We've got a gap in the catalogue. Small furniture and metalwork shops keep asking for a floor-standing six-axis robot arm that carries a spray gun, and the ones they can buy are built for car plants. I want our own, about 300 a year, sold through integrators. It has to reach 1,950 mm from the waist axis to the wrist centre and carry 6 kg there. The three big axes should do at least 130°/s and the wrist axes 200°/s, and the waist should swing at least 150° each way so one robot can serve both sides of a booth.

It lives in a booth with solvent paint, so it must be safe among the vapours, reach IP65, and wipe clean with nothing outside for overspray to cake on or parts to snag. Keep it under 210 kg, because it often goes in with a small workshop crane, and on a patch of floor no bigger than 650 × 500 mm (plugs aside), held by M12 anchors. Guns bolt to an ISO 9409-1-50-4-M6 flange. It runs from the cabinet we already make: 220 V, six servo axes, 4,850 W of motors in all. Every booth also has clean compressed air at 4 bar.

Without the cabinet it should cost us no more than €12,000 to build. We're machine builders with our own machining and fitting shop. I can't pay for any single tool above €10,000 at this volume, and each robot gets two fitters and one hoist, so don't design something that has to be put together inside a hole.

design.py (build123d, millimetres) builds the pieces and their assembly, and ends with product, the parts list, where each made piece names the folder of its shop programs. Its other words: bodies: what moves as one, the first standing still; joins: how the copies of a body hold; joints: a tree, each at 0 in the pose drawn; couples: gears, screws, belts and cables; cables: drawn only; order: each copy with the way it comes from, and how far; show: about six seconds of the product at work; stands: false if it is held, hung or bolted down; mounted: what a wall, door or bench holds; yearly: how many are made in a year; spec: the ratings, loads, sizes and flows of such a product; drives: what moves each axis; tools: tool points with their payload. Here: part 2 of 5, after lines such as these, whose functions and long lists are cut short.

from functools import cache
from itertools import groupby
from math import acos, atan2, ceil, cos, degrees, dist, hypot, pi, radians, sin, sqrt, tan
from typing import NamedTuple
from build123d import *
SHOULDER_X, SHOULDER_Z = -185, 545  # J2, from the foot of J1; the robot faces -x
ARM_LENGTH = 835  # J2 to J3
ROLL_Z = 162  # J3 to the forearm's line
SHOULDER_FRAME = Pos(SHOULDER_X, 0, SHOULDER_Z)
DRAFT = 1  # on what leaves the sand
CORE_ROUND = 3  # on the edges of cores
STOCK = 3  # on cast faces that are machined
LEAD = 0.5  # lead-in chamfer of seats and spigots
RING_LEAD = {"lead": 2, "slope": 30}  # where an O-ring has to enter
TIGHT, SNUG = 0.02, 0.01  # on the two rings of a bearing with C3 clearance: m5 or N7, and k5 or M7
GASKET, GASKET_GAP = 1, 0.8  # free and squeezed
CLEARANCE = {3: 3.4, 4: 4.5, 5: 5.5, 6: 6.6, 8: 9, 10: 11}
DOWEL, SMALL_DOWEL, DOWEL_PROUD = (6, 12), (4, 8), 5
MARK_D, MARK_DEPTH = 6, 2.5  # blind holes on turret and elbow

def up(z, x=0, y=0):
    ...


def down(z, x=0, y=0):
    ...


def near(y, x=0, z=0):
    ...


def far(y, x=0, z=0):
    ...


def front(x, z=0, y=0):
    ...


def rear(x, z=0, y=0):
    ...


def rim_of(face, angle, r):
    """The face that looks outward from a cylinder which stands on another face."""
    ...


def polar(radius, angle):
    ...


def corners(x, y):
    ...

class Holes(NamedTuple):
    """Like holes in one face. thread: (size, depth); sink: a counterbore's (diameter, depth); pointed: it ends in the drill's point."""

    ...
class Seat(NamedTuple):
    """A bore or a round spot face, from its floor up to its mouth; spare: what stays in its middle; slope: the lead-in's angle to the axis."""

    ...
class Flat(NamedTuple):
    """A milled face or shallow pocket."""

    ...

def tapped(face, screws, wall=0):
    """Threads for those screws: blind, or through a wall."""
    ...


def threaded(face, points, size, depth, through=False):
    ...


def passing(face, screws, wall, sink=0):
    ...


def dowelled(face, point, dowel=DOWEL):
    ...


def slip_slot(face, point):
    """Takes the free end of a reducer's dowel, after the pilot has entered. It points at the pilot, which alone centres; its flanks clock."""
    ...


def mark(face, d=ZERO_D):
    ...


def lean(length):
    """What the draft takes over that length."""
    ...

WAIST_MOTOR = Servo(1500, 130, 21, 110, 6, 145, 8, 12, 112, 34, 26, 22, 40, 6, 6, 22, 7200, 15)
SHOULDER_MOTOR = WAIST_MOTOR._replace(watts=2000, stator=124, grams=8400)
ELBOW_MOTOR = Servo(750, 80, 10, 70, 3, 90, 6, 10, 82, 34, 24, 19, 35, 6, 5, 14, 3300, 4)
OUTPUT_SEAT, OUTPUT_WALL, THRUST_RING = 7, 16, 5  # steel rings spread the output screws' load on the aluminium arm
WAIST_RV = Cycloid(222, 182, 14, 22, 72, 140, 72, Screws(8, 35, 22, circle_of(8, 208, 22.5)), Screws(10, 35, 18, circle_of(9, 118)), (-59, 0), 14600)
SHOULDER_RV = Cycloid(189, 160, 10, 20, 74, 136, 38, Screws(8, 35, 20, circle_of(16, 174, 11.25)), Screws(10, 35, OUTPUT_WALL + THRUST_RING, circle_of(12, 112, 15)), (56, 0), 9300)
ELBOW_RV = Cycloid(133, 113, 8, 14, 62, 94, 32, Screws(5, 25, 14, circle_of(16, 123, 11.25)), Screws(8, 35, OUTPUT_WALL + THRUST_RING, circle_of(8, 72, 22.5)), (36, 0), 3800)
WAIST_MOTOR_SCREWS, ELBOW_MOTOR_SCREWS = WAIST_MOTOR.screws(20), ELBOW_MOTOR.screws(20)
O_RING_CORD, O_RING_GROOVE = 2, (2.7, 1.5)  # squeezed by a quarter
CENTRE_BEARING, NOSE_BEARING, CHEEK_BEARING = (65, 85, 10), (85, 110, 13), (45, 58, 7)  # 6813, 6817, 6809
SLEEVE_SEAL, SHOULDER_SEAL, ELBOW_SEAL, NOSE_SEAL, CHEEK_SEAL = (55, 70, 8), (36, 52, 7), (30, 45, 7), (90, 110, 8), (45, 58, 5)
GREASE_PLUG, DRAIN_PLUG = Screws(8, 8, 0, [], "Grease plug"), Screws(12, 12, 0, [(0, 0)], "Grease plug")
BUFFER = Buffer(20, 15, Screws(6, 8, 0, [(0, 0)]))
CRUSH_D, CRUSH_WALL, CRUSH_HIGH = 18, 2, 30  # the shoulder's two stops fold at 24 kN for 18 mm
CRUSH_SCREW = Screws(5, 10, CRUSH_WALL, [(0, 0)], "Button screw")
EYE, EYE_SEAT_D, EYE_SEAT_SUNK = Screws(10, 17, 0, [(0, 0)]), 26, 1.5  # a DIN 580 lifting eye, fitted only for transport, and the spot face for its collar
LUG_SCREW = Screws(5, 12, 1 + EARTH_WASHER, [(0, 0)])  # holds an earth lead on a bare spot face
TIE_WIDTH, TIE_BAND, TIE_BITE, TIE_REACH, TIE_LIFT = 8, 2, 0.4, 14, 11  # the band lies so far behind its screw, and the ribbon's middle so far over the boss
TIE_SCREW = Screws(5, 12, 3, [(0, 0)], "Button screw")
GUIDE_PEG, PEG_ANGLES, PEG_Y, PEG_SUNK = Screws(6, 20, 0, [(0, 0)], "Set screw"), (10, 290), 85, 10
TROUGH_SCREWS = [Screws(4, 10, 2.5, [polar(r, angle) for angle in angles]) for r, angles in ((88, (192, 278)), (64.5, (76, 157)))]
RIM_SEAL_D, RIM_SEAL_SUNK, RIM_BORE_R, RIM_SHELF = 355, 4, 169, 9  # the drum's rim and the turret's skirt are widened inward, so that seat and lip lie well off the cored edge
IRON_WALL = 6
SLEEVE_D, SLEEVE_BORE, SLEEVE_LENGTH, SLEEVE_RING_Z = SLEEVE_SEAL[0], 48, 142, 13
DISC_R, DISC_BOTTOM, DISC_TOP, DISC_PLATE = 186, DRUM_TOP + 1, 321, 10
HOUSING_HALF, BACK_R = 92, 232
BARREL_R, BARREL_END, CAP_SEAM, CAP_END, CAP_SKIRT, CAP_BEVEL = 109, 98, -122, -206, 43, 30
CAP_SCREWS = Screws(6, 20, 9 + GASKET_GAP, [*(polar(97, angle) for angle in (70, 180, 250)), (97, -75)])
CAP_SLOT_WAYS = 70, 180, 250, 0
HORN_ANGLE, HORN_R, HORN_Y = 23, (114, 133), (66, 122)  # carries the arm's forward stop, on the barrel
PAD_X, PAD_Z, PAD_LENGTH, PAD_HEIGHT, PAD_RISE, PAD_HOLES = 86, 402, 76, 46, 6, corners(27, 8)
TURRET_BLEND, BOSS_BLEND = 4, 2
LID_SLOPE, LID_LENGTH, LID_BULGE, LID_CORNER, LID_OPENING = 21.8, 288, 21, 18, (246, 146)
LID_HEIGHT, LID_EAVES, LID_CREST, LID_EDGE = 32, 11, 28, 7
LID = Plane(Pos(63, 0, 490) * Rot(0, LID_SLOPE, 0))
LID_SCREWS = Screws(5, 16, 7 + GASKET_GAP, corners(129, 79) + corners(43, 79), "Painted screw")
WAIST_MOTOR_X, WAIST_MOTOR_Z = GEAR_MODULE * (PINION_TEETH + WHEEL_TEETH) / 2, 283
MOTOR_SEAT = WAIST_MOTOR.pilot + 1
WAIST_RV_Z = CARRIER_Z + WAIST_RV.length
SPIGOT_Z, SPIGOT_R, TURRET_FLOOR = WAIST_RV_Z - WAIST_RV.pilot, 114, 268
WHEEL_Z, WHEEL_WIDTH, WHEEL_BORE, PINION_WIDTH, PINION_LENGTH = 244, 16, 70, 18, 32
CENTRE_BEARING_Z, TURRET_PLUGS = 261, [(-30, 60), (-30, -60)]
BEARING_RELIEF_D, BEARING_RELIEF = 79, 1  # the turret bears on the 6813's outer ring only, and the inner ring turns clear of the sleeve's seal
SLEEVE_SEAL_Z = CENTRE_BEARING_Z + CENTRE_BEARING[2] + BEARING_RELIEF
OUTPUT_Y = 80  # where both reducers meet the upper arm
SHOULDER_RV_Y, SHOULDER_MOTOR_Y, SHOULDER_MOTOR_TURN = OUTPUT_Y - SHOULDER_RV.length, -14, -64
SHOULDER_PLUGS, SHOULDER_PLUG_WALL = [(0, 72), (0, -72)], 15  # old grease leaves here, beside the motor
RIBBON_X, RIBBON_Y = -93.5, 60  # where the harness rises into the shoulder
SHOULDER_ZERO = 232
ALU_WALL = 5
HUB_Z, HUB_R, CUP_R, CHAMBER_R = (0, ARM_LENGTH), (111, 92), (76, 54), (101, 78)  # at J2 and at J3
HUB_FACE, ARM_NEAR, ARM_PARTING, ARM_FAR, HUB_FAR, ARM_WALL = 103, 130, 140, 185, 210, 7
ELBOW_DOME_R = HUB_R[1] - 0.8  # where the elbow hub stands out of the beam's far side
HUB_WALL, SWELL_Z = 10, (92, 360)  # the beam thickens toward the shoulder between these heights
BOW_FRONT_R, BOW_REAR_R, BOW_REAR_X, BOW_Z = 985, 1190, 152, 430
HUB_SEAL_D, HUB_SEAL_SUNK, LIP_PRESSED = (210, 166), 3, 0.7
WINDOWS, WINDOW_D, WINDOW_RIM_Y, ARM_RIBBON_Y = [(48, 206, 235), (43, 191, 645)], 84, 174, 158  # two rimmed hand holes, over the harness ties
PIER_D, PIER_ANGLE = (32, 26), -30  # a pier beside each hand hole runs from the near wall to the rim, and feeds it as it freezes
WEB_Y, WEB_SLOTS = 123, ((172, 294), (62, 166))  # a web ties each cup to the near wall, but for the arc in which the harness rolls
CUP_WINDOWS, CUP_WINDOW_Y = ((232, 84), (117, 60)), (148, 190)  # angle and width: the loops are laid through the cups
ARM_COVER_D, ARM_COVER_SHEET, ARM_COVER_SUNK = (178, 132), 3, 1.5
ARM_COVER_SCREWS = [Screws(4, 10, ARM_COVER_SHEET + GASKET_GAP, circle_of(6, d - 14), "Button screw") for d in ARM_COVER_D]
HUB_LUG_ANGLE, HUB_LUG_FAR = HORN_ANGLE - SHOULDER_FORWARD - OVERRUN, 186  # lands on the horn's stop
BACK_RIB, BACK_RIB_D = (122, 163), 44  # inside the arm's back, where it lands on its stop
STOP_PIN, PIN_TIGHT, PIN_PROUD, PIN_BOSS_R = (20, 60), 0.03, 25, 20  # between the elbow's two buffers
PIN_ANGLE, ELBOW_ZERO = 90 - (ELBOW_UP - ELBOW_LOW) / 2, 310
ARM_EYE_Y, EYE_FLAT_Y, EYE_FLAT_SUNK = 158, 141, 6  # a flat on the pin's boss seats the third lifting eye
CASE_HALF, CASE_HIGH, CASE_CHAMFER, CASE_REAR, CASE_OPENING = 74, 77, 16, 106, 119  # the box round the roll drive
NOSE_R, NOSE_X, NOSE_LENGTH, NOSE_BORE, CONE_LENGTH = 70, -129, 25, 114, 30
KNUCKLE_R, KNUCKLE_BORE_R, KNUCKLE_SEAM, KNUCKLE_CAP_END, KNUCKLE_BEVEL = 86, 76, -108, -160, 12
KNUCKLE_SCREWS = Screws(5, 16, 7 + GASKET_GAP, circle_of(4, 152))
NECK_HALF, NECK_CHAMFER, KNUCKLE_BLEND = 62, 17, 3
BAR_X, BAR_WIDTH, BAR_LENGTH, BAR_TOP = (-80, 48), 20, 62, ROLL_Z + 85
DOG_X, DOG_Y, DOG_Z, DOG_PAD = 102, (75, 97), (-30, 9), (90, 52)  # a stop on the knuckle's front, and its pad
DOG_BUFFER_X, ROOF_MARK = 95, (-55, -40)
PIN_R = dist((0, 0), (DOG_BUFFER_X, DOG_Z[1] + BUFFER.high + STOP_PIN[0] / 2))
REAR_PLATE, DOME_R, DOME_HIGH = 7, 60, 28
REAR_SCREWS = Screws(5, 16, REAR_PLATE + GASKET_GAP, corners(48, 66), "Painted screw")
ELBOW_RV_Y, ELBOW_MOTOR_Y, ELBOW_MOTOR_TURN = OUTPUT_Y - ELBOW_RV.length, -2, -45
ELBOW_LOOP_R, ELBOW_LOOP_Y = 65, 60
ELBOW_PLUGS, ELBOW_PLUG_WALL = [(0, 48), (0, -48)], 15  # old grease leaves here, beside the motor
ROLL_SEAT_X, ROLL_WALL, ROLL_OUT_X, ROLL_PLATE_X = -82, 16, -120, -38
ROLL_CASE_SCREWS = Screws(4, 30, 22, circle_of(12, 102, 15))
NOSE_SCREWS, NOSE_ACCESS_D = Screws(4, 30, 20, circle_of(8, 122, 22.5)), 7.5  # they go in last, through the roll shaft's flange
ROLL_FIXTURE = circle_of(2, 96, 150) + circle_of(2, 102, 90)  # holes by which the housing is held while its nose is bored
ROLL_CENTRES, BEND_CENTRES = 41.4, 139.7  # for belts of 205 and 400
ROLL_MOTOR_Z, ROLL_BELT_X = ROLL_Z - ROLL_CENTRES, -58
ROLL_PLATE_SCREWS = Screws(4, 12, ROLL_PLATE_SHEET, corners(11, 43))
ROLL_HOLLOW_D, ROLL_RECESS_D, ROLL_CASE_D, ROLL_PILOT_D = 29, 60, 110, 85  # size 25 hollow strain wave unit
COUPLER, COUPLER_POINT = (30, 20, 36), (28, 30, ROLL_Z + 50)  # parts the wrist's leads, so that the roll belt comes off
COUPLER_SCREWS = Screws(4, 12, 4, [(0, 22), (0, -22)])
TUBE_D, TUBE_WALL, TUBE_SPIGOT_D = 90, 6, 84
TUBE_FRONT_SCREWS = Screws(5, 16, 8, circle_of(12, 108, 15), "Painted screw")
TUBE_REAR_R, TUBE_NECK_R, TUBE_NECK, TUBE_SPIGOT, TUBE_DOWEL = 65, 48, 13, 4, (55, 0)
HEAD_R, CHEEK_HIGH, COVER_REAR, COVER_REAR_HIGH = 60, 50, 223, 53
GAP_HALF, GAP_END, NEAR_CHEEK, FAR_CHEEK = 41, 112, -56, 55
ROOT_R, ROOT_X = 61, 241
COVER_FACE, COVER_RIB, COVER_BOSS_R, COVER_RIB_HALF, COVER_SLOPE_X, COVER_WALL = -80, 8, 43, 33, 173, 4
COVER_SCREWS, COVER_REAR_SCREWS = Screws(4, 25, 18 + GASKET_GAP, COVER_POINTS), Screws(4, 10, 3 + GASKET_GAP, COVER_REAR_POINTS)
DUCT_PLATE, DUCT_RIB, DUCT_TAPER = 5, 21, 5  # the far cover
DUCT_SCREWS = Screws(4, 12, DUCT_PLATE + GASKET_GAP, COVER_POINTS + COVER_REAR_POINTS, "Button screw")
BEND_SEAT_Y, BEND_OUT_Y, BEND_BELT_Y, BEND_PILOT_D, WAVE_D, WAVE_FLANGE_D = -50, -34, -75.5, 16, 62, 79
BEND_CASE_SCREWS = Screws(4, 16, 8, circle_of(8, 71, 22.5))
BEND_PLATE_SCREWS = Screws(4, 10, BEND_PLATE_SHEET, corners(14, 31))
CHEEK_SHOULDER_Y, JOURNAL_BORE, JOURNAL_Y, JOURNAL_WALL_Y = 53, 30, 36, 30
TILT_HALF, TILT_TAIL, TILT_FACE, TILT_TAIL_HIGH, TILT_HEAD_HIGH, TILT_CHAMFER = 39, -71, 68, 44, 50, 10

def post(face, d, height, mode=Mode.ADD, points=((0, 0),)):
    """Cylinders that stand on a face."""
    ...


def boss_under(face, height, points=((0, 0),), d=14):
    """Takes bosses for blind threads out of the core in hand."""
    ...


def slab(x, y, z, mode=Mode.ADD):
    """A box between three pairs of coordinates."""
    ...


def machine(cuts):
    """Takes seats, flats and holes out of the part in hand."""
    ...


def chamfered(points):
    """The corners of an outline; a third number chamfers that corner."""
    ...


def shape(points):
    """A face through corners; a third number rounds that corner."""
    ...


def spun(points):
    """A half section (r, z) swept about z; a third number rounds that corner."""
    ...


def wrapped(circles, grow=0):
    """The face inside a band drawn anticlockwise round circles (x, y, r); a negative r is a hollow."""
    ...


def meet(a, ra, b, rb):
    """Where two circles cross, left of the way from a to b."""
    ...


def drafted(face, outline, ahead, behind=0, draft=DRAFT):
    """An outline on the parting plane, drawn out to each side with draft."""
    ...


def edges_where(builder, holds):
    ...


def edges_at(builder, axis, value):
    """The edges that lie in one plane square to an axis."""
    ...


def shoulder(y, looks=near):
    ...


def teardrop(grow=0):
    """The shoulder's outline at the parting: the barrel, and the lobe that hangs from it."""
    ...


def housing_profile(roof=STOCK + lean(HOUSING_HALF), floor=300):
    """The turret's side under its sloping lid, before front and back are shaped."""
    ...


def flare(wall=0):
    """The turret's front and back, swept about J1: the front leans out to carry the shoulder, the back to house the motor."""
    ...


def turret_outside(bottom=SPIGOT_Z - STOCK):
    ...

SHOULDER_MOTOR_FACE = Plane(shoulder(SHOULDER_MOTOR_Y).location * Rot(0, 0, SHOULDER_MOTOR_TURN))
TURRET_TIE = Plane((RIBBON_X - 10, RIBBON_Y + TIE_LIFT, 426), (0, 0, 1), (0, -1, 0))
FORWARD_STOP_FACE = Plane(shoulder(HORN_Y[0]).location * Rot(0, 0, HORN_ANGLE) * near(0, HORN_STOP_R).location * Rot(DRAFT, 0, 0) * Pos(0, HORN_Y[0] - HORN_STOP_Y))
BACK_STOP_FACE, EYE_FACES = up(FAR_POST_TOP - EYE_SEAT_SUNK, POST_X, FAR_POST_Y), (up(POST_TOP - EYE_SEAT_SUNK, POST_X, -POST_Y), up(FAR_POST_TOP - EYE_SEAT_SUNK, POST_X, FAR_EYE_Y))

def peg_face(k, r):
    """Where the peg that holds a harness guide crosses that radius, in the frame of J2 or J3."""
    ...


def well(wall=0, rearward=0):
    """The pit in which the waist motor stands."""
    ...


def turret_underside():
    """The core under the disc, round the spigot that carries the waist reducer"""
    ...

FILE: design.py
def turret_room():
    """The cored gear chamber, motor house and both ends of the shoulder barrel"""
    half, floor, plate = HOUSING_HALF - IRON_WALL, WAIST_MOTOR_Z + STOCK, DISC_TOP - DISC_PLATE
    gears, hub, bearing, seal = WAIST_RV.pilot_d / 2 - STOCK, CENTRE_BEARING_Z - STOCK, CENTRE_BEARING[1] / 2 - STOCK, SLEEVE_SEAL[1] / 2 - STOCK
    with BuildPart() as house:
        extrude(near(half) * housing_profile(-16, DISC_TOP), 2 * half)
        add(flare(IRON_WALL + 1), mode=Mode.INTERSECT)
        fillet(edges_at(house, Axis.Z, DISC_TOP).filter_by(Axis.X), 4)
        extrude(LID.offset(-18) * shape([(*p, 14) for p in corners(LID_OPENING[0] / 2, LID_OPENING[1] / 2)]), 30)
        post(shoulder(100), 2 * BARREL_R, 200, Mode.SUBTRACT)
        boss_under(TURRET_TIE, 20)
        slab((PAD_X - PAD_LENGTH / 2, PAD_X + PAD_LENGTH / 2), (-HOUSING_HALF, 4 - half), (PAD_Z - 16, PAD_Z + 16), Mode.SUBTRACT)
    with BuildPart() as motor:
        extrude(shoulder(SHOULDER_MOTOR_Y - STOCK) * teardrop(-IRON_WALL - 2.5), 120)
        fillet(edges_at(motor, Axis.Y, SHOULDER_MOTOR_Y - STOCK), CORE_ROUND)
        post(shoulder(CAP_SEAM + 24), 21, 40, Mode.SUBTRACT, CAP_SCREWS.points)
    with BuildPart() as room:
        add(spun([(0, 200), (gears, 200), (gears, TURRET_FLOOR, 5), (56, TURRET_FLOOR), (52, hub), (bearing, hub), (bearing, hub + CENTRE_BEARING[2]), (seal, hub + CENTRE_BEARING[2]),
                  (seal, SLEEVE_SEAL_Z + SLEEVE_SEAL[2] - STOCK), (SLEEVE_D / 2 + 2, SLEEVE_SEAL_Z + SLEEVE_SEAL[2] - STOCK), (SLEEVE_D / 2 + 2, floor), (SPIGOT_R - 10, floor, 5),
                  (SPIGOT_R - 10, plate, 5), (half - 5, plate), (half - 5, DISC_TOP + 5), (0, DISC_TOP + 5)]))
        extrude(up(floor) * well(), DISC_TOP + 5 - floor)
        add(up(floor, WAIST_MOTOR_X).location * spun([(0, -43), (21, -43), (21, -MOTOR_SEAT), (WAIST_MOTOR.pilot_d / 2 - STOCK, -MOTOR_SEAT), (WAIST_MOTOR.pilot_d / 2 - STOCK, 1), (0, 1)]))
        add([house.part, motor.part])
        y, pilot, seat = SHOULDER_MOTOR_Y - STOCK, SHOULDER_RV.pilot_d / 2 - STOCK, SHOULDER_RV_Y + SHOULDER_RV.pilot + STOCK
        add(shoulder(0, far).location * spun([(0, y - 1), (SHOULDER_MOTOR.pilot_d / 2 - STOCK, y - 1), (SHOULDER_MOTOR.pilot_d / 2 - STOCK, y + MOTOR_SEAT), (22, y + MOTOR_SEAT), (22, SHOULDER_RV_Y - 1), (pilot, SHOULDER_RV_Y - 1),
                                             (pilot, seat), (CHAMBER_R[0], seat, 2), (CHAMBER_R[0], BARREL_END + 10), (0, BARREL_END + 10)]))
        extrude(near(RIBBON_Y + 20, RIBBON_X + 4, SHOULDER_Z - 54) * shape([(*p, 3) for p in corners(16, 34)]), 40)  # for the harness
        slab((SHOULDER_X + BARREL_R - 14, SHOULDER_X + BARREL_R + 2), (-half, SHOULDER_MOTOR_Y - STOCK), (SHOULDER_Z - 50, SHOULDER_Z - 27))
        post(SHOULDER_MOTOR_FACE.offset(-SHOULDER_PLUG_WALL - 6), 13, 6, points=SHOULDER_PLUGS)
        add(turret_underside())
        boss_under(up(WAIST_MOTOR_Z, WAIST_MOTOR_X), 20, WAIST_MOTOR_SCREWS.points, 18)
    return room.part


TURRET_CUTS = {
    "spigot face": Seat(down(SPIGOT_Z), 2 * SPIGOT_R + 4),
    "skirt": Seat(down(DISC_BOTTOM), 2 * DISC_R + 8, spare=2 * (RIM_BORE_R - STOCK)),
    "waist reducer seat": Seat(down(WAIST_RV_Z + 1), WAIST_RV.pilot_d, WAIST_RV.pilot + 1, **RING_LEAD),
    "bearing hub": Seat(down(CENTRE_BEARING_Z), 114),
    "bearing seat": Seat(down(CENTRE_BEARING_Z + CENTRE_BEARING[2]), CENTRE_BEARING[1] - TIGHT, CENTRE_BEARING[2], LEAD),
    "bearing relief": Seat(down(SLEEVE_SEAL_Z), BEARING_RELIEF_D, BEARING_RELIEF),
    "sleeve seal seat": Seat(down(SLEEVE_SEAL_Z + SLEEVE_SEAL[2]), *SLEEVE_SEAL[1:], LEAD),
    "waist motor face": Flat(up(WAIST_MOTOR_Z, WAIST_MOTOR_X), WAIST_MOTOR.frame + 3, WAIST_MOTOR.frame + 3, STOCK + 1, 20),
    "waist motor seat": Seat(up(WAIST_MOTOR_Z - MOTOR_SEAT, WAIST_MOTOR_X), WAIST_MOTOR.pilot_d, MOTOR_SEAT, O_RING_GROOVE[0]),  # an O-ring is crushed in its chamfer
    "pinion pocket": Seat(up(WHEEL_Z - 4, WAIST_MOTOR_X), 48, 40),
    "lid face": Flat(Plane(LID.location * Pos(LID_BULGE, 0)), LID_LENGTH + 2 * LID_BULGE + 2, 2 * HOUSING_HALF + 10),
    "cap face": Flat(near(CAP_SEAM, SHOULDER_X, SHOULDER_Z - 30), 240, 300),
    "shoulder motor face": Seat(shoulder(SHOULDER_MOTOR_Y), 170),
    "shoulder motor seat": Seat(shoulder(SHOULDER_MOTOR_Y + MOTOR_SEAT), SHOULDER_MOTOR.pilot_d, MOTOR_SEAT, LEAD),
    "shoulder seal seat": Seat(shoulder(SHOULDER_MOTOR_Y + MOTOR_SEAT + SHOULDER_SEAL[2]), *SHOULDER_SEAL[1:], LEAD),
    "barrel end": Seat(shoulder(BARREL_END, far), 2 * BARREL_R + 4),
    "shoulder reducer face": Seat(shoulder(SHOULDER_RV_Y + SHOULDER_RV.pilot, far), SHOULDER_RV.flange_d + 5),
    "shoulder reducer seat": Seat(shoulder(SHOULDER_RV_Y - 0.5, far), SHOULDER_RV.pilot_d, SHOULDER_RV.pilot + 0.5, **RING_LEAD),
    "waist reducer threads": tapped(down(SPIGOT_Z), WAIST_RV.case_screws),
    "waist motor threads": tapped(up(WAIST_MOTOR_Z, WAIST_MOTOR_X), WAIST_MOTOR_SCREWS),
    "grease holes": threaded(up(WAIST_MOTOR_Z + STOCK), TURRET_PLUGS, GREASE_PLUG.size, WAIST_MOTOR_Z + STOCK - TURRET_FLOOR, True),
    "lid threads": tapped(LID, LID_SCREWS),
    "cap threads": tapped(shoulder(CAP_SEAM), CAP_SCREWS),
    "shoulder motor threads": tapped(SHOULDER_MOTOR_FACE, WAIST_MOTOR_SCREWS),
    "shoulder reducer threads": tapped(shoulder(SHOULDER_RV_Y + SHOULDER_RV.pilot, far), SHOULDER_RV.case_screws),
    "pad threads": threaded(near(-HOUSING_HALF - PAD_RISE, PAD_X, PAD_Z), PAD_HOLES, 6, 7),
    "drain holes": threaded(SHOULDER_MOTOR_FACE, SHOULDER_PLUGS, GREASE_PLUG.size, SHOULDER_PLUG_WALL, True),
    **{f"{name} eye seat": Seat(face, EYE_SEAT_D) for name, face in zip(("near", "far"), EYE_FACES)},
    **{f"{name} eye thread": tapped(face, EYE) for name, face in zip(("near", "far"), EYE_FACES)},
    "stop seat": Seat(BACK_STOP_FACE, EYE_SEAT_D),
    **{f"{name} stop thread": tapped(face, CRUSH_SCREW) for name, face in (("forward", FORWARD_STOP_FACE), ("back", BACK_STOP_FACE))},
    "peg thread": tapped(Plane(SHOULDER_FRAME * peg_face(0, BARREL_R + 3).location), GUIDE_PEG, BARREL_R + 3 - CHAMBER_R[0]),
    "tie thread": tapped(TURRET_TIE, TIE_SCREW),
    "barrel mark": mark(rim_of(shoulder(62), 83, BARREL_R - lean(62)), MARK_D),
    "side mark": mark(near(-HOUSING_HALF, -44, 499), MARK_D),
    "rim mark": mark(rim_of(up(290), -41, DISC_R), MARK_D),
    "front mark": mark(rim_of(up(DISC_TOP - 8), 180, DISC_R)),
    "waist zero": mark(rim_of(up(DISC_BOTTOM + 11), 90, DISC_R)),
    "shoulder zero": mark(rim_of(shoulder(BARREL_END - 10), SHOULDER_ZERO, BARREL_R - lean(BARREL_END - 10))),
}


def make_turret():
    with BuildPart() as turret:
        add(turret_outside())
        add(turret_room(), mode=Mode.SUBTRACT)
        machine(TURRET_CUTS)
    return turret.part


def seam(length, width, x=0, y=0):
    """The face of a cast cover that lies on its gasket."""
    return Flat(down(0, x, y), length, width)


def with_slots(body, points, ways, width, floor, top):
    """A cap, or its core, with pockets for screw heads that are open to the side."""
    with BuildPart() as cap:
        add(body)
        for point, angle in zip(points, ways):
            slot = Pos(point) * Rot(0, 0, angle) * wrapped([(0, 0, width / 2), (30, 0, width / 2)], 2 * lean(top - floor))
            add(drafted(up(top), slot, 0, top - floor, 2 * DRAFT), mode=Mode.SUBTRACT)
    return cap.part


def shoulder_cap_body(wall=0):
    """From the seam outward: a short skirt, then the bevel."""
    height = CAP_SEAM - GASKET_GAP - CAP_END
    slope = degrees(atan2(CAP_BEVEL, height - CAP_SKIRT))
    knee, start = CAP_SKIRT - wall * tan(radians(slope / 2)), lean(CAP_SEAM + STOCK) - wall
    with BuildPart() as body:
        extrude(up(-STOCK) * teardrop(start), knee + STOCK, taper=DRAFT)
        extrude(up(knee) * teardrop(start - lean(knee + STOCK)), height - wall - knee, taper=slope)
        if wall:
            fillet(edges_at(body, Axis.Z, height - wall), CORE_ROUND)
    return body.part


def shoulder_cap_outside():
    return with_slots(shoulder_cap_body(), CAP_SCREWS.points, CAP_SLOT_WAYS, 15, CAP_SCREWS.grip - GASKET_GAP, 75)


def shoulder_cap_room():
    return with_slots(shoulder_cap_body(ALU_WALL), CAP_SCREWS.points, CAP_SLOT_WAYS, 15 + 2 * ALU_WALL, -STOCK - 1, 75)


SHOULDER_CAP_CUTS = {"seam": seam(230, 290, 0, -28), "screw holes": passing(down(0), CAP_SCREWS._replace(points=[(x, -y) for x, y in CAP_SCREWS.points]), CAP_SCREWS.grip - GASKET_GAP)}


def make_shoulder_cap():
    with BuildPart() as cap:
        add(shoulder_cap_outside())
        add(shoulder_cap_room(), mode=Mode.SUBTRACT)
        machine(SHOULDER_CAP_CUTS)
    return cap.part


def lid_outline(grow=0):
    """Square at the shoulder, and round like the turret's back."""
    back, y = (HOUSING_HALF**2 + LID_BULGE**2) / (2 * LID_BULGE), HOUSING_HALF - LID_CORNER
    centre = LID_LENGTH / 2 + LID_BULGE - back
    start, end = LID_CORNER - LID_LENGTH / 2, centre + sqrt((back - LID_CORNER) ** 2 - y**2)
    return wrapped([(start, y, LID_CORNER), (start, -y, LID_CORNER), (end, -y, LID_CORNER), (centre, 0, back), (end, y, LID_CORNER)], grow)


def vault(wall=0):
    """The lid's body, from under its seam: low at the eaves, and arched over the motor."""
    fall, top = (LID_HEIGHT - LID_EAVES) / (HOUSING_HALF - LID_CREST), LID_HEIGHT - wall
    side = [(HOUSING_HALF + 5, -STOCK), (HOUSING_HALF + 5, LID_EAVES - 5 * fall - 1.1 * wall), (LID_CREST, top, 90)]
    with BuildPart() as lid:
        add(drafted(up(-STOCK), lid_outline(-1.3 * wall), LID_HEIGHT + STOCK + 2))
        extrude(Plane.YZ * shape([*side, *((-y, *rest) for y, *rest in reversed(side))]), LID_LENGTH, both=True, mode=Mode.INTERSECT)
        walls = lid.faces().filter_by(lambda f: abs(f.normal_at().Z) < 0.1)
        fillet([edge for edge in walls.edges() if min((edge @ t).Z for t in (0, 1)) > 0], CORE_ROUND if wall else LID_EDGE)
    return lid.part


def turret_lid_room():
    with BuildPart() as room:
        add(vault(ALU_WALL))
        for point in LID_SCREWS.points:
            add(drafted(up(LID_HEIGHT, *point), Face(Wire.make_circle(11)), 0, LID_HEIGHT + 5, 2), mode=Mode.SUBTRACT)
    return room.part


TURRET_LID_CUTS = {"seam": seam(LID_LENGTH + LID_BULGE + 4, 2 * HOUSING_HALF + 4, LID_BULGE / 2), "screw holes": passing(up(LID_HEIGHT), LID_SCREWS, LID_HEIGHT, LID_HEIGHT + GASKET_GAP - LID_SCREWS.grip)}


def make_turret_lid():
    with BuildPart() as lid:
        add(vault())
        add(turret_lid_room(), mode=Mode.SUBTRACT)
        machine(TURRET_LID_CUTS)
    return lid.part


# ================================================================ upper arm
def arm_outline(grow=0):
    """Two hubs, and two arcs that bow to the rear between them."""
    low, high, blend = (0, 0), (0, ARM_LENGTH), 60
    bow = (BOW_REAR_X - BOW_REAR_R, BOW_Z)
    return wrapped([
        (*low, HUB_R[0]), (*meet(bow, BOW_REAR_R + blend, low, HUB_R[0] + blend), -blend), (*bow, BOW_REAR_R),
        (*meet(high, HUB_R[1] + blend, bow, BOW_REAR_R + blend), -blend), (*high, HUB_R[1]),
        (*meet(low, HUB_R[0] + BOW_FRONT_R, high, HUB_R[1] + BOW_FRONT_R), -BOW_FRONT_R)], grow)


def swelling(beam, far_y, hub_y, radius):
    """The beam with its far side shaped: it swells toward the shoulder, and its edges are round."""
    with BuildPart() as side:
        with BuildSketch(Plane.YZ):
            with BuildLine():
                swell = Spline((hub_y, SWELL_Z[0]), (far_y, SWELL_Z[1]), tangents=((0, 1), (0, 1)))
                Polyline(swell @ 1, (far_y, 1000), (0, 1000), (0, -200), (hub_y, -200), swell @ 0)
            make_face()
        extrude(amount=300, both=True)
        add(beam, mode=Mode.INTERSECT)
        rim = side.edges().filter_by(lambda e: min((e @ t).Y for t in (0, 0.5, 1)) > far_y - 0.01 and abs(e.tangent_at(0.3).X) < 0.9999)
        fillet(rim, radius)
    return side.part

def arm_outside():
    rise, reach = ARM_NEAR - HUB_FACE + STOCK, ARM_NEAR - OUTPUT_Y + OUTPUT_SEAT + STOCK
    with BuildPart() as hubs:
        for z, r, cup in zip(HUB_Z, HUB_R, CUP_R):
            add(near(ARM_NEAR, 0, z).location * spun([(0, -7), (r + 24, -7), (r + 24, 0), (r - 2, 0, 18), (r - 2.6, rise), (cup, rise), (cup - 0.6, reach), (0, reach)]))
        add(drafted(near(ARM_PARTING), arm_outline(-0.4), 70), mode=Mode.INTERSECT)
    with BuildPart() as arm:
        depth, r = HUB_FAR - ARM_PARTING, ELBOW_DOME_R
        add(swelling(drafted(near(ARM_PARTING), arm_outline(), ARM_PARTING - ARM_NEAR, depth + 5), ARM_FAR, HUB_FAR, 22))
        fillet(edges_at(arm, Axis.Y, ARM_NEAR), 5)
        add(hubs)
        add(far(ARM_PARTING, 0, ARM_LENGTH).location * spun([(0, 0), (r, 0), (r - lean(depth), depth, 20), (0, depth)]))
        lug = shape([polar(HUB_R[0] - 10, -46), polar(HUB_R[0] - 6, -46), (HORN_R[1] - 3, -CRUSH_HIGH - 8, 6), (HORN_R[1] + 1, -CRUSH_HIGH, 1), (HUB_R[0] - 10, -CRUSH_HIGH)])
        add(drafted(near(ARM_PARTING), Rot(0, 0, HUB_LUG_ANGLE) * lug, ARM_PARTING - HUB_FACE + STOCK, HUB_LUG_FAR - ARM_PARTING))
        boss = wrapped([(PIN_R, 0, PIN_BOSS_R), (HUB_R[1] - 42, 0, 38)])
        add(drafted(near(ARM_PARTING, 0, ARM_LENGTH), Rot(0, 0, PIN_ANGLE) * boss, ARM_PARTING - HUB_FACE + STOCK, ARM_EYE_Y + 15 - ARM_PARTING))
        for x, y, z in WINDOWS:
            add(drafted(far(ARM_FAR - 10, x, z), Face(Wire.make_circle(ARM_COVER_D[1] / 2 + 1)), y + STOCK + 10 - ARM_FAR))
    return arm.part


WINDOW_FACES = [far(y, x, z) for x, y, z in WINDOWS]
PIER_FACES = [Plane(face.location * Pos(polar((WINDOW_D + d) / 2 + 1, PIER_ANGLE))) for face, d in zip(WINDOW_FACES, PIER_D)]
ARM_TIES = [Plane((x, ARM_RIBBON_Y - TIE_LIFT, z + 8), (cos(radians(way)), 0, sin(radians(way))), (0, 1, 0)) for (x, _, z), way in zip(WINDOWS, (75, 105))]
ARM_EARTH = far(ARM_RIBBON_Y - TIE_LIFT + 2, WINDOWS[0][0] - 24, WINDOWS[0][2] + 14)
PIN_FACE = Plane(near(HUB_FACE, 0, ARM_LENGTH).location * Pos(polar(PIN_R, PIN_ANGLE)))
EYE_FLAT_R = PIN_R + PIN_BOSS_R - EYE_FLAT_SUNK
CUP_FLOOR = OUTPUT_Y + OUTPUT_WALL
CUP_PLUGS = ([(22, 0), (-22, 0)], [(11, 0), (-11, 0)])


def cup_web(cup, chamber, slot):
    """About a hub's axis, with z toward the near side: the ring that ties cup and hub, less the slot for the harness."""
    low, high = -ARM_NEAR - ARM_WALL - 1, -WEB_Y
    with BuildPart() as web:
        add(spun([(cup - 3, low - 8), (cup - 1, low - 8), (cup + 5, low, 6), (chamber + 3, low), (chamber + 3, high + 8), (chamber + 1, high + 8), (chamber - 5, high, 6), (cup + 5, high, 6),
                  (cup - 1, high + 8), (cup - 3, high + 8)]))
        with BuildSketch(up(low - 10)):
            SlotArc(Edge.make_circle((cup + chamber) / 2, start_angle=slot[0], end_angle=slot[1]), chamber - cup + 1)
        extrude(amount=high - low + 20, mode=Mode.SUBTRACT)
    return web.part


def arm_room():
    """The hollow beam, the cable chambers round the cups, and the cups' insides"""
    with BuildPart() as room:
        add(swelling(Solid.extrude(near(ARM_NEAR + ARM_WALL) * arm_outline(-ARM_WALL), (0, 90, 0)), ARM_FAR - ARM_WALL, HUB_FAR - HUB_WALL, 16))
        fillet(edges_at(room, Axis.Y, ARM_NEAR + ARM_WALL), 3)
        for tie, (x, y, z) in zip(ARM_TIES, WINDOWS):
            boss_under(tie, 15, d=16)
            boss_under(far(y, x, z), y - WINDOW_RIM_Y, d=ARM_COVER_D[1] - 4)
            post(far(WINDOW_RIM_Y - 1, x, z), WINDOW_D, y + 10 - WINDOW_RIM_Y)
        for face, d in zip(PIER_FACES, PIER_D):
            boss_under(face, face.origin.Y - ARM_NEAR, d=d)
        boss_under(ARM_EARTH.offset(STOCK), 18)
        boss_under(far(HUB_FAR, *BACK_RIB), HUB_FAR - ARM_NEAR, d=BACK_RIB_D)
        r = ELBOW_DOME_R - lean(HUB_FAR - ARM_PARTING) - ARM_WALL  # the elbow hub keeps an even wall up to its back
        add(far(0, 0, ARM_LENGTH).location * spun([(0, ARM_RIBBON_Y), (r, ARM_RIBBON_Y), (r, HUB_FAR - HUB_WALL, 14), (0, HUB_FAR - HUB_WALL)]))
        for z, chamber, cup, rv, screws, slot, (angle, width) in zip(HUB_Z, CHAMBER_R, CUP_R, (SHOULDER_RV, ELBOW_RV), ARM_COVER_SCREWS, WEB_SLOTS, CUP_WINDOWS):
            axis, inner, dish, seat = far(0, 0, z).location, cup - ARM_WALL, rv.dowel[0] - 13, rv.out_d / 2 - STOCK
            post(far(ARM_NEAR, 0, z), 2 * cup + 0.2, HUB_FAR - ARM_NEAR, Mode.SUBTRACT)
            add(axis * spun([(cup + 0.1, HUB_FACE - 10), (chamber, HUB_FACE - 10), (chamber, HUB_FAR - HUB_WALL, 6), (cup + 0.1, HUB_FAR - HUB_WALL, 3)]))
            add(near(0, 0, z).location * cup_web(cup, chamber, slot), mode=Mode.SUBTRACT)
            extrude(rim_of(near(sum(CUP_WINDOW_Y) / 2, 0, z), angle, 0) * shape([(*p, 18) for p in corners((CUP_WINDOW_Y[1] - CUP_WINDOW_Y[0]) / 2, width / 2)]), cup + 1)
            boss_under(far(HUB_FAR - ARM_COVER_SUNK, 0, z), 14, screws.points)
            add(axis * spun([(0, CUP_FLOOR), (dish - 3, CUP_FLOOR), (dish, CUP_FLOOR + STOCK), (inner, CUP_FLOOR + STOCK, 2), (inner, HUB_FAR + 5), (0, HUB_FAR + 5)]))
            add(axis * spun([(0, OUTPUT_Y - 15), (seat, OUTPUT_Y - 15), (seat, OUTPUT_Y - STOCK), (dish, OUTPUT_Y - STOCK), (dish - 3, OUTPUT_Y + 5), (0, OUTPUT_Y + 5)]))
    return room.part


def hub_cuts(name, k, rv):
    z, cover = HUB_Z[k], HUB_FAR - ARM_COVER_SUNK
    return {
        f"{name} hub face": Seat(near(HUB_FACE, 0, z), 2 * HUB_R[k] + 62, spare=2 * CHAMBER_R[k] - 8),
        f"{name} seal seat": Seat(near(HUB_FACE + HUB_SEAL_SUNK, 0, z), HUB_SEAL_D[k], HUB_SEAL_SUNK, LEAD, 2 * CUP_R[k] + 4),
        f"{name} cup end": Seat(near(OUTPUT_Y - OUTPUT_SEAT, 0, z), 2 * CUP_R[k] + 4),
        f"{name} output seat": Seat(near(OUTPUT_Y, 0, z), rv.out_d, OUTPUT_SEAT, LEAD),
        f"{name} cup floor": Seat(far(CUP_FLOOR, 0, z), 2 * (CUP_R[k] - ARM_WALL - 2.5)),
        f"{name} cover recess": Seat(far(cover, 0, z), ARM_COVER_D[k] + 2),
        f"{name} screw holes": passing(near(OUTPUT_Y, 0, z), rv.out_screws, OUTPUT_WALL),
        f"{name} dowel slot": slip_slot(near(OUTPUT_Y, 0, z), rv.dowel),
        f"{name} zero": mark(rim_of(near(HUB_FACE + 6, 0, z), (SHOULDER_ZERO, ELBOW_ZERO)[k], HUB_R[k] - 2.3)),
        f"{name} grease holes": threaded(far(CUP_FLOOR, 0, z), CUP_PLUGS[k], GREASE_PLUG.size, CUP_FLOOR - OUTPUT_Y - 5, True),
        f"{name} cover threads": tapped(far(cover, 0, z), ARM_COVER_SCREWS[k]),
        f"{name} trough threads": threaded(far(cover, 0, z), [(x, -y) for x, y in TROUGH_SCREWS[k].points], TROUGH_SCREWS[k].size, HUB_WALL - ARM_COVER_SUNK, True),
    }


UPPER_ARM_CUTS = {
    **hub_cuts("shoulder", 0, SHOULDER_RV),
    **hub_cuts("elbow", 1, ELBOW_RV),
    **{f"{name} window face": Seat(face, ARM_COVER_D[1] + 6) for name, face in zip(("lower", "upper"), WINDOW_FACES)},
    **{f"{name} window threads": tapped(face, ARM_COVER_SCREWS[1]) for name, face in zip(("lower", "upper"), WINDOW_FACES)},
    **{f"{name} tie thread": tapped(face, TIE_SCREW) for name, face in zip(("lower", "upper"), ARM_TIES)},
    "stop pin hole": Holes(PIN_FACE, [(0, 0)], STOP_PIN[0] - PIN_TIGHT, STOP_PIN[1] - PIN_PROUD + 0.8, reamed=True),
    "eye flat": Flat(Plane(far(EYE_FLAT_Y, 0, ARM_LENGTH).location * Rot(0, 0, -PIN_ANGLE) * Pos(EYE_FLAT_R + 10, 0)), 20, 3 * PIN_BOSS_R, ARM_EYE_Y + 20 - EYE_FLAT_Y),
    "eye thread": tapped(rim_of(near(ARM_EYE_Y, 0, ARM_LENGTH), PIN_ANGLE, EYE_FLAT_R), EYE),  # the third lifting point, over the centre of gravity
    "earth face": Seat(ARM_EARTH, 24),
    "earth thread": tapped(ARM_EARTH, LUG_SCREW),
}


def make_upper_arm():
    with BuildPart() as arm:
        add(arm_outside())
        add(arm_room(), mode=Mode.SUBTRACT)
        machine(UPPER_ARM_CUTS)
    return arm.part


# ================================================================ elbow
def case_section(wall=0):
    """The box across the forearm's line, as (z, y): roof and floor fall away from the parting."""
    high, half, chamfer_size = CASE_HIGH - wall, CASE_HALF - wall, CASE_CHAMFER - 0.4 * wall
    edge = high - lean(half)
    return shape(chamfered([(high, 0), (edge, half, chamfer_size), (-edge, half, chamfer_size), (-high, 0), (-edge, -half, chamfer_size), (edge, -half, chamfer_size)]))


def nose_cone(start, wall=0):
    """What rounds the box down to its nose."""
    r = NOSE_R - wall
    return rear(NOSE_X, ROLL_Z).location * spun([(0, start), (r + max(start - 1, 0) * 28 / CONE_LENGTH, start), *[(r, 1)] * (start < 1), (r + 56, 2 * CONE_LENGTH + 1), (r + 56, 320), (0, 320)])


def dog_outline(side, top=DOG_X):
    """A stop on the knuckle's back (side 1) or front (-1); its buffer stands on its upper face."""
    back, face = DOG_Z
    return shape([(side * x, *rest) for x, *rest in ((KNUCKLE_R - 20, back - 14), (top, back, 3), (top, face, 2), (KNUCKLE_R - 20, face))[::side]])


def elbow_outside(case_end=CASE_REAR + STOCK):
    with BuildPart() as case:
        extrude(rear(NOSE_X - 10, ROLL_Z) * case_section(), case_end - NOSE_X + 10)
        add(nose_cone(-STOCK), mode=Mode.INTERSECT)
    with BuildPart() as neck:
        add(drafted(near(0), shape([(-122, 100), (-78, -22), (84, -10), (84, 104), (-100, 104)]), NECK_HALF, CASE_HALF - 1))
        chamfer(edges_at(neck, Axis.Y, -NECK_HALF).sort_by(Axis.X)[0], NECK_CHAMFER)
    with BuildPart() as elbow:
        add([case.part, neck.part])
        add(drafted(near(0), Face(Wire.make_circle(KNUCKLE_R)), STOCK - KNUCKLE_SEAM, BARREL_END + STOCK))
        fillet(edges_at(elbow, Axis.Y, -NECK_HALF).filter_by(GeomType.CIRCLE), KNUCKLE_BLEND)
        for x in BAR_X:
            half = BAR_WIDTH / 2
            add(drafted(near(0, x, BAR_TOP), shape([(-half, 0.5, 2), (-half - 2, -12), (half + 2, -12), (half, 0.5, 2)]), BAR_LENGTH / 2, BAR_LENGTH / 2))
        fillet(edges_where(elbow, lambda p: abs(p.Z - ROLL_Z - CASE_HIGH) < 1 and min(abs(p.X - x) for x in BAR_X) < BAR_WIDTH), BOSS_BLEND)
        add(drafted(near(0, 0, ROLL_Z), shape([(NOSE_X + 2, NOSE_R - 3), (BAR_X[0], NOSE_R - 3), (BAR_X[0], CASE_HIGH + 1), (NOSE_X + 26, CASE_HIGH + 1)]), 12, 12))
        for side in (1, -1):
            add(drafted(near(DOG_Y[0]), dog_outline(side), 0, DOG_Y[1] - DOG_Y[0]))
            add(drafted(near(DOG_PAD[1]), dog_outline(side, DOG_PAD[0]), 0, DOG_Y[0] + 1 - DOG_PAD[1]))
    return elbow.part


ELBOW_MOTOR_FACE = Plane(near(ELBOW_MOTOR_Y).location * Rot(0, 0, ELBOW_MOTOR_TURN))
ELBOW_TIE, COUPLER_FACE = Plane((ELBOW_LOOP_R - TIE_LIFT, 42, ROLL_Z + 24), (0, 0, 1), (1, 0, 0)), rear(COUPLER_POINT[0] - COUPLER_SCREWS.grip, COUPLER_POINT[2], COUPLER_POINT[1])
DOG_FACES = [up(DOG_Z[1] - lean(BUFFER.d / 2), side * DOG_BUFFER_X, DOG_Y[1] - BUFFER.d / 2 - 1) for side in (1, -1)]


def elbow_room():
    """The cored box, neck and both ends of the knuckle"""
    wall_x, seat = ROLL_SEAT_X + ROLL_WALL, ELBOW_RV_Y + ELBOW_RV.pilot + STOCK
    with BuildPart() as nose:
        extrude(rear(NOSE_X + 19, ROLL_Z) * case_section(ALU_WALL), ROLL_SEAT_X - STOCK - NOSE_X - 19)
        fillet(edges_at(nose, Axis.X, ROLL_SEAT_X - STOCK), CORE_ROUND)
        add(nose_cone(18, 2 * ALU_WALL), mode=Mode.INTERSECT)
    with BuildPart() as neck:
        extrude(near(CASE_HALF - 6) * shape([(wall_x, 20), (78, 20), (78, 106), (wall_x, 106)]), CASE_HALF + NECK_HALF - 12)
        extrude(near(CASE_HALF - 6) * shape([(-78, 20), (wall_x, 20), (wall_x, 80), (-100, 80)]), CASE_HALF + NECK_HALF - 26)
        post(near(100), 2 * KNUCKLE_R - 4, 200, Mode.SUBTRACT)
        slab((50, 78), (seat + 6, CASE_HALF - 6), (5, 90))
        slab((44, 78), (10 - NECK_HALF, ELBOW_MOTOR_Y - 12), (5, 90))  # for the elbow motor's leads and their plugs
    with BuildPart() as motor:
        post(near(ELBOW_MOTOR_Y - STOCK), 2 * KNUCKLE_BORE_R + 2, 120)
        fillet(edges_at(motor, Axis.Y, ELBOW_MOTOR_Y - STOCK), CORE_ROUND)
        post(near(KNUCKLE_SEAM + 20), 16, 40, Mode.SUBTRACT, KNUCKLE_SCREWS.points)
    with BuildPart() as room:
        extrude(rear(wall_x, ROLL_Z) * case_section(ALU_WALL), CASE_REAR - 16 - wall_x)
        fillet(room.edges().filter_by(Plane.YZ), CORE_ROUND)
        extrude(rear(CASE_REAR - 18, ROLL_Z) * shape([(*p, 14) for p in corners(CASE_HIGH - 6.5, CASE_OPENING / 2)]), 30)
        add(neck)
        for side in (1, -1):
            slab((wall_x, ROLL_PLATE_X - 2), (side * 35, side * CASE_HALF), (ROLL_MOTOR_Z - 21, ROLL_MOTOR_Z + 21), Mode.SUBTRACT)
        post(rear(ROLL_PLATE_X - 3, ROLL_MOTOR_Z), 13, 3 + STOCK, Mode.SUBTRACT, ROLL_PLATE_SCREWS.points)
        extrude(ELBOW_TIE * shape([(-7, -CASE_HALF), (7, -CASE_HALF), (7, 7, 5), (-7, 7, 5)]), 18, (-1, 0, 0), mode=Mode.SUBTRACT)
        for _, y in COUPLER_SCREWS.points:
            extrude(COUPLER_FACE * shape([(-6, y - 6, 4), (30, y - 6), (30, y + 6), (-6, y + 6, 4)]), 16, (-1, 0, 0), mode=Mode.SUBTRACT)
        add(nose)
        add(rear(0, ROLL_Z).location * spun([(0, NOSE_X - 10), (NOSE_BORE / 2 - STOCK, NOSE_X - 10), (NOSE_BORE / 2 - STOCK, NOSE_X + 22), (39.5, NOSE_X + 22), (39.5, wall_x + 2), (0, wall_x + 2)]))
        add(motor)
        y, pilot = ELBOW_MOTOR_Y - STOCK, ELBOW_RV.pilot_d / 2 - STOCK
        add(far(0).location * spun([(0, y - 1), (ELBOW_MOTOR.pilot_d / 2 - STOCK, y - 1), (ELBOW_MOTOR.pilot_d / 2 - STOCK, y + 4), (19, y + 4), (19, ELBOW_RV_Y - 1),
                                    (pilot, ELBOW_RV_Y - 1), (pilot, seat), (KNUCKLE_BORE_R, seat), (KNUCKLE_BORE_R, BARREL_END + 10), (0, BARREL_END + 10)]))
        post(ELBOW_MOTOR_FACE.offset(-ELBOW_PLUG_WALL - 6), 13, 6, points=ELBOW_PLUGS)
    return room.part


ELBOW_CUTS = {
    "cap face": Seat(near(KNUCKLE_SEAM), 2 * KNUCKLE_R + 4),
    "motor face": Seat(near(ELBOW_MOTOR_Y), 110),
    "motor seat": Seat(near(ELBOW_MOTOR_Y + 4), ELBOW_MOTOR.pilot_d, 4, LEAD),
    "seal seat": Seat(near(ELBOW_MOTOR_Y + 4 + ELBOW_SEAL[2]), *ELBOW_SEAL[1:], LEAD),
    "knuckle end": Seat(far(BARREL_END), 2 * KNUCKLE_R + 4),
    "reducer face": Seat(far(ELBOW_RV_Y + ELBOW_RV.pilot), ELBOW_RV.flange_d + 3),
    "reducer seat": Seat(far(ELBOW_RV_Y - 0.4), ELBOW_RV.pilot_d, ELBOW_RV.pilot + 0.4, **RING_LEAD),
    "nose face": Seat(front(NOSE_X, ROLL_Z), 2 * NOSE_R + 4),
    "nose bore": Seat(front(NOSE_X + 20, ROLL_Z), NOSE_BORE, 20, LEAD),
    "roll reducer face": Seat(front(ROLL_SEAT_X, ROLL_Z), NOSE_BORE - 2),
    "roll reducer seat": Seat(front(ROLL_SEAT_X + ROLL_WALL + 1, ROLL_Z), ROLL_PILOT_D, ROLL_WALL + 1, LEAD),
    "rear face": Flat(rear(CASE_REAR, ROLL_Z), 2 * CASE_HIGH + 4, 2 * CASE_HALF + 4),
    "plate bosses": Flat(rear(ROLL_PLATE_X, ROLL_MOTOR_Z), 46, CASE_OPENING - 12, STOCK + 1, 20),
    "cap threads": tapped(near(KNUCKLE_SEAM), KNUCKLE_SCREWS),
    "motor threads": tapped(ELBOW_MOTOR_FACE, ELBOW_MOTOR_SCREWS),
    "grease holes": threaded(ELBOW_MOTOR_FACE, ELBOW_PLUGS, GREASE_PLUG.size, ELBOW_PLUG_WALL, True),
    "reducer threads": tapped(far(ELBOW_RV_Y + ELBOW_RV.pilot), ELBOW_RV.case_screws)._replace(depth=ELBOW_RV_Y + ELBOW_RV.pilot - ELBOW_MOTOR_Y + STOCK, through=True),
    "nose threads": tapped(front(NOSE_X, ROLL_Z), NOSE_SCREWS),
    "roll reducer threads": tapped(front(ROLL_SEAT_X, ROLL_Z), ROLL_CASE_SCREWS),
    "fixture holes": Holes(front(ROLL_SEAT_X, ROLL_Z), ROLL_FIXTURE, CLEARANCE[4], ROLL_WALL, True),
    **{f"{name} buffer thread": tapped(face, BUFFER.stud) for name, face in zip(("rear", "front"), DOG_FACES)},
    "tie thread": tapped(ELBOW_TIE, TIE_SCREW),
    "coupler threads": tapped(COUPLER_FACE, COUPLER_SCREWS),
    "roof mark": mark(up(ROLL_Z + CASE_HIGH - lean(abs(ROOF_MARK[1])), *ROOF_MARK)),
    "elbow zero": mark(rim_of(near(BARREL_END - 10), ELBOW_ZERO, KNUCKLE_R - lean(BARREL_END - 10))),
    "rear threads": tapped(rear(CASE_REAR, ROLL_Z), REAR_SCREWS),
    "plate threads": tapped(rear(ROLL_PLATE_X, ROLL_MOTOR_Z), ROLL_PLATE_SCREWS),
    "peg thread": tapped(peg_face(1, KNUCKLE_R - lean(PEG_Y)), GUIDE_PEG, KNUCKLE_R - lean(PEG_Y) - KNUCKLE_BORE_R),
    "bar threads": threaded(up(BAR_TOP + 0.1), [(x, y) for x in BAR_X for y in (22, -22)], 5, 5),
}


def make_elbow_housing():
    with BuildPart() as elbow:
        add(elbow_outside())
        add(elbow_room(), mode=Mode.SUBTRACT)
        machine(ELBOW_CUTS)
    return elbow.part


def elbow_cap_body(wall=0):
    r, height = KNUCKLE_R + lean(KNUCKLE_SEAM) - wall, KNUCKLE_SEAM - GASKET_GAP - KNUCKLE_CAP_END - 1.4 * wall
    bevel = KNUCKLE_BEVEL - 0.5 * wall
    return spun([(0, -STOCK), (r + lean(STOCK), -STOCK), (r - lean(height - bevel), height - bevel), (r - bevel, height), (0, height)])


def elbow_cap_outside():
    return with_slots(elbow_cap_body(), KNUCKLE_SCREWS.points, range(0, 360, 90), 11, KNUCKLE_SCREWS.grip - GASKET_GAP, 55)


def elbow_cap_room():
    return with_slots(elbow_cap_body(ALU_WALL), KNUCKLE_SCREWS.points, range(0, 360, 90), 11 + 2 * ALU_WALL, -STOCK - 1, 55)


ELBOW_CAP_CUTS = {"seam": Seat(down(0), 2 * KNUCKLE_R + 4), "screw holes": passing(down(0), KNUCKLE_SCREWS, KNUCKLE_SCREWS.grip - GASKET_GAP)}


def make_elbow_cap():
    with BuildPart() as cap:
        add(elbow_cap_outside())
        add(elbow_cap_room(), mode=Mode.SUBTRACT)
        machine(ELBOW_CAP_CUTS)
    return cap.part


def rear_outline(grow=0):
    return shape(chamfered([(*p, CASE_CHAMFER + 0.6 * grow) for p in corners(CASE_HIGH - 1 + grow, CASE_HALF + grow)]))


def rear_cover_outside():
    """A plate with a dome."""
    with BuildPart() as cover:
        add(drafted(up(-STOCK), rear_outline(), REAR_PLATE + STOCK))
        fillet(edges_at(cover, Axis.Z, REAR_PLATE), 2)
        add(spun([(0, 0), (DOME_R + 4, 0), (DOME_R + 4, REAR_PLATE), (DOME_R, REAR_PLATE, 3), (DOME_R - 3, DOME_HIGH, 8), (0, DOME_HIGH)]))
    return cover.part


def rear_cover_room():
    return spun([(0, -STOCK), (DOME_R + 1 - ALU_WALL, -STOCK), (DOME_R - 3 - ALU_WALL, DOME_HIGH - ALU_WALL, 4), (0, DOME_HIGH - ALU_WALL)])


REAR_COVER_CUTS = {"seam": seam(2 * CASE_HIGH + 4, 2 * CASE_HALF + 4), "screw holes": passing(down(0), REAR_SCREWS, REAR_PLATE)}


def make_rear_cover():
    with BuildPart() as cover:
        add(rear_cover_outside())
        add(rear_cover_room(), mode=Mode.SUBTRACT)
        machine(REAR_COVER_CUTS)
    return cover.part


# ================================================================ wrist
def cheek_outline(grow=0, rear_end=COVER_REAR):
    """The fork's side: a round head on a straight shank."""
    blend, corner = 40, 8
    x = sqrt((HEAD_R + blend + 0.2) ** 2 - (CHEEK_HIGH + blend) ** 2)
    end = (rear_end - corner, COVER_REAR_HIGH - corner)
    return wrapped([(0, 0, HEAD_R), (x, -CHEEK_HIGH - blend, -blend), (end[0], -end[1], corner), (*end, corner), (x, CHEEK_HIGH + blend, -blend)], grow)


def keyhole(end, grow=0):
    """A round boss that runs out into a rib."""
    blend, corner, half = 14, 18, COVER_RIB_HALF
    x = sqrt((COVER_BOSS_R + blend + 0.2) ** 2 - (half + blend) ** 2)
    return wrapped([(0, 0, COVER_BOSS_R), (x, -half - blend, -blend), (end - corner, corner - half, corner), (end - corner, half - corner, corner), (x, half + blend, -blend)], grow)


def fork_outside():
    left, right, end, nose = NEAR_CHEEK - STOCK - 1, FAR_CHEEK + STOCK + 1, COVER_REAR + 4, -HEAD_R - 10
    plan = [(nose, left), (end, left, 3), (end, right, 3), (nose, right), (nose, GAP_HALF), (GAP_END, GAP_HALF, 8), (GAP_END, -GAP_HALF, 8), (nose, -GAP_HALF)]
    with BuildPart() as fork:
        extrude(near(70) * cheek_outline(rear_end=end + 9), 140)
        add(drafted(up(0), shape(plan), 70, 70), mode=Mode.INTERSECT)
        with BuildSketch(Plane.XY):
            with BuildLine():
                swell = Spline((135, 46), (175, 54), (COVER_REAR - 6, ROOT_R), tangents=((1, 0.1), (1, 0)))
                Polyline(swell @ 1, (ROOT_X + STOCK, ROOT_R), (ROOT_X + STOCK, 0), (135, 0), swell @ 0)
            make_face()
        revolve(axis=Axis.X)
    return fork.part


FORK_TIE, DUCT_TIE = Plane((195, -8, 0), (-1, 0, 0), (0, 1, 0)), Plane((GAP_END + 12, FAR_CHEEK, -12), (-1, 0, 0), (0, 1, 0))


def fork_room():
    """The motor's room in the root, its windows, and the cored seats in the cheeks"""
    start = GAP_END + ALU_WALL
    with BuildPart() as room:
        extrude(rear(start, 0, -1) * shape([(*p, 14) for p in corners(CHEEK_HIGH - 6, 47)]), COVER_REAR - 3 - start)
        fillet(room.edges().filter_by(Plane.YZ), CORE_ROUND)
        boss_under(FORK_TIE, 45)
        post(rear(COVER_REAR - 10), TUBE_SPIGOT_D - 2 * STOCK, 40)
        extrude(near(-40, start + 28) * shape([(*p, 3) for p in corners(27.5, 22)]), 30)
        extrude(far(40, 175) * shape([(*p, 10) for p in corners(28, 20)]), 30)
        add(near(0).location * spun([(0, GAP_HALF - 2), (WAVE_D / 2 - STOCK, GAP_HALF - 2), (WAVE_D / 2 - STOCK, STOCK - BEND_SEAT_Y), (WAVE_FLANGE_D / 2 - 2, STOCK - BEND_SEAT_Y), (WAVE_FLANGE_D / 2 - 2, 70), (0, 70)]))
        post(far(GAP_HALF - 2), CHEEK_BEARING[1] - 9, 30)
    return room.part


FORK_CUTS = {
    "near face": Flat(near(NEAR_CHEEK, 78), 300, 2 * ROOT_R + 10),
    "far face": Flat(far(FAR_CHEEK, 78), 300, 2 * ROOT_R + 10, 9),
    "reducer face": Seat(near(BEND_SEAT_Y), WAVE_FLANGE_D + 2, BEND_SEAT_Y - NEAR_CHEEK + 1),
    "reducer seat": Seat(near(1 - GAP_HALF), WAVE_D, 1 - GAP_HALF - BEND_SEAT_Y, LEAD),
    "bearing seat": Seat(near(CHEEK_SHOULDER_Y), CHEEK_BEARING[1] - SNUG, CHEEK_SHOULDER_Y - GAP_HALF, 2 * LEAD),
    "bearing shoulder": Seat(near(FAR_CHEEK + 1), CHEEK_BEARING[1] - 4, 4),
    "root face": Seat(rear(ROOT_X), 2 * ROOT_R + 4),
    "tube seat": Seat(rear(ROOT_X - 5), TUBE_SPIGOT_D, 5, LEAD),
    "reducer threads": tapped(near(BEND_SEAT_Y), BEND_CASE_SCREWS, -GAP_HALF - BEND_SEAT_Y),
    "plate threads": tapped(near(NEAR_CHEEK, BEND_CENTRES), BEND_PLATE_SCREWS, 9),
    "cover threads": tapped(near(NEAR_CHEEK), COVER_SCREWS._replace(points=DUCT_SCREWS.points)),
    "duct threads": tapped(far(FAR_CHEEK), DUCT_SCREWS)._replace(depth=10.5),
    "tube threads": tapped(rear(ROOT_X), TUBE_FRONT_SCREWS),
    "tube dowel": dowelled(rear(ROOT_X), TUBE_DOWEL, SMALL_DOWEL),
    "root tie thread": tapped(FORK_TIE, TIE_SCREW),
    "duct tie thread": tapped(DUCT_TIE, TIE_SCREW, 9),
    "bend zero": mark(down(-HEAD_R, 0, (GAP_HALF + FAR_CHEEK) / 2)),
}


def make_wrist_fork():
    with BuildPart() as fork:
        add(fork_outside())
        add(fork_room(), mode=Mode.SUBTRACT)
        machine(FORK_CUTS)
    return fork.part


COVER_HIGH = NEAR_CHEEK - GASKET_GAP - COVER_FACE


def belt_cover_body(wall=0):
    """From the seam outward: a pan with a raised rib over the belt, sloping down at the rear."""
    top = COVER_HIGH - wall
    with BuildPart() as body:
        extrude(up(-STOCK) * cheek_outline(-wall), top + STOCK, taper=DRAFT)
        fillet(edges_at(body, Axis.Z, top), 2.5)
        extrude(up(top) * keyhole(COVER_SLOPE_X + 30, -0.4 * wall), COVER_RIB, taper=45)
        fillet(edges_at(body, Axis.Z, top + COVER_RIB), 6 - wall)
        split(bisect_by=Plane((COVER_SLOPE_X, 0, COVER_HIGH - 1.1 * wall), z_dir=(0.38, 0, 1)), keep=Keep.BOTTOM)
    return body.part


def belt_cover_room():
    with BuildPart() as room:
        add(belt_cover_body(COVER_WALL))
        for point in DUCT_SCREWS.points:
            add(drafted(up(COVER_HIGH, *point), Face(Wire.make_circle(7.5)), 0, COVER_HIGH + 5, 2), mode=Mode.SUBTRACT)
    return room.part


BELT_COVER_CUTS = {
    "seam": seam(COVER_REAR + HEAD_R + 4, 2 * HEAD_R + 4, (COVER_REAR - HEAD_R) / 2),
    "screw holes": passing(up(COVER_HIGH), COVER_SCREWS, COVER_HIGH, COVER_HIGH + GASKET_GAP - COVER_SCREWS.grip),
    "rear screw holes": passing(up(10), COVER_REAR_SCREWS, 10, 10 + GASKET_GAP - COVER_REAR_SCREWS.grip),
}


def make_belt_cover():
    with BuildPart() as cover:
        add(belt_cover_body())
        add(belt_cover_room(), mode=Mode.SUBTRACT)
        machine(BELT_COVER_CUTS)
    return cover.part

def duct_cover_outside():
    """The far cover: a plate with a raised duct, in whose round end the flange motor's leads wind and unwind"""
    with BuildPart() as cover:
        extrude(up(-STOCK) * cheek_outline(), DUCT_PLATE + STOCK, taper=DRAFT)
        fillet(edges_at(cover, Axis.Z, DUCT_PLATE), 3)
        extrude(up(DUCT_PLATE) * keyhole(COVER_REAR - 14, COVER_WALL), DUCT_RIB, taper=DUCT_TAPER)
        fillet(edges_at(cover, Axis.Z, DUCT_PLATE + DUCT_RIB), 6)
    return cover.part


def duct_cover_room():
    top = DUCT_PLATE + DUCT_RIB - COVER_WALL
    with BuildPart() as room:
        add(drafted(up(-STOCK), keyhole(COVER_REAR - 14, 0.5), top + STOCK, draft=DUCT_TAPER))
        fillet(edges_at(room, Axis.Z, top), CORE_ROUND)
    return room.part


DUCT_COVER_CUTS = {"seam": BELT_COVER_CUTS["seam"], "screw holes": passing(down(0), DUCT_SCREWS, DUCT_PLATE)}


def make_duct_cover():
    with BuildPart() as cover:
        add(duct_cover_outside())
        add(duct_cover_room(), mode=Mode.SUBTRACT)
        machine(DUCT_COVER_CUTS)
    return cover.part


def tilt_profile(end, wall=0):
    tail, head = TILT_TAIL_HIGH - wall, TILT_HEAD_HIGH - wall
    half = [(tail, TILT_TAIL + wall), (tail, -15), (head, 15), (head, end)]
    return shape([*half, *((-x, z) for x, z in reversed(half))])


def long_edges(builder, *levels):
    return [edge for y in levels for edge in edges_at(builder, Axis.Y, y) if abs(edge.center().X) > 1]


def tilt_outside():
    with BuildPart() as body:
        add(drafted(near(0), tilt_profile(TILT_FACE + STOCK), TILT_HALF, TILT_HALF))
        chamfer(long_edges(body, TILT_HALF, -TILT_HALF), TILT_CHAMFER)
    return body.part
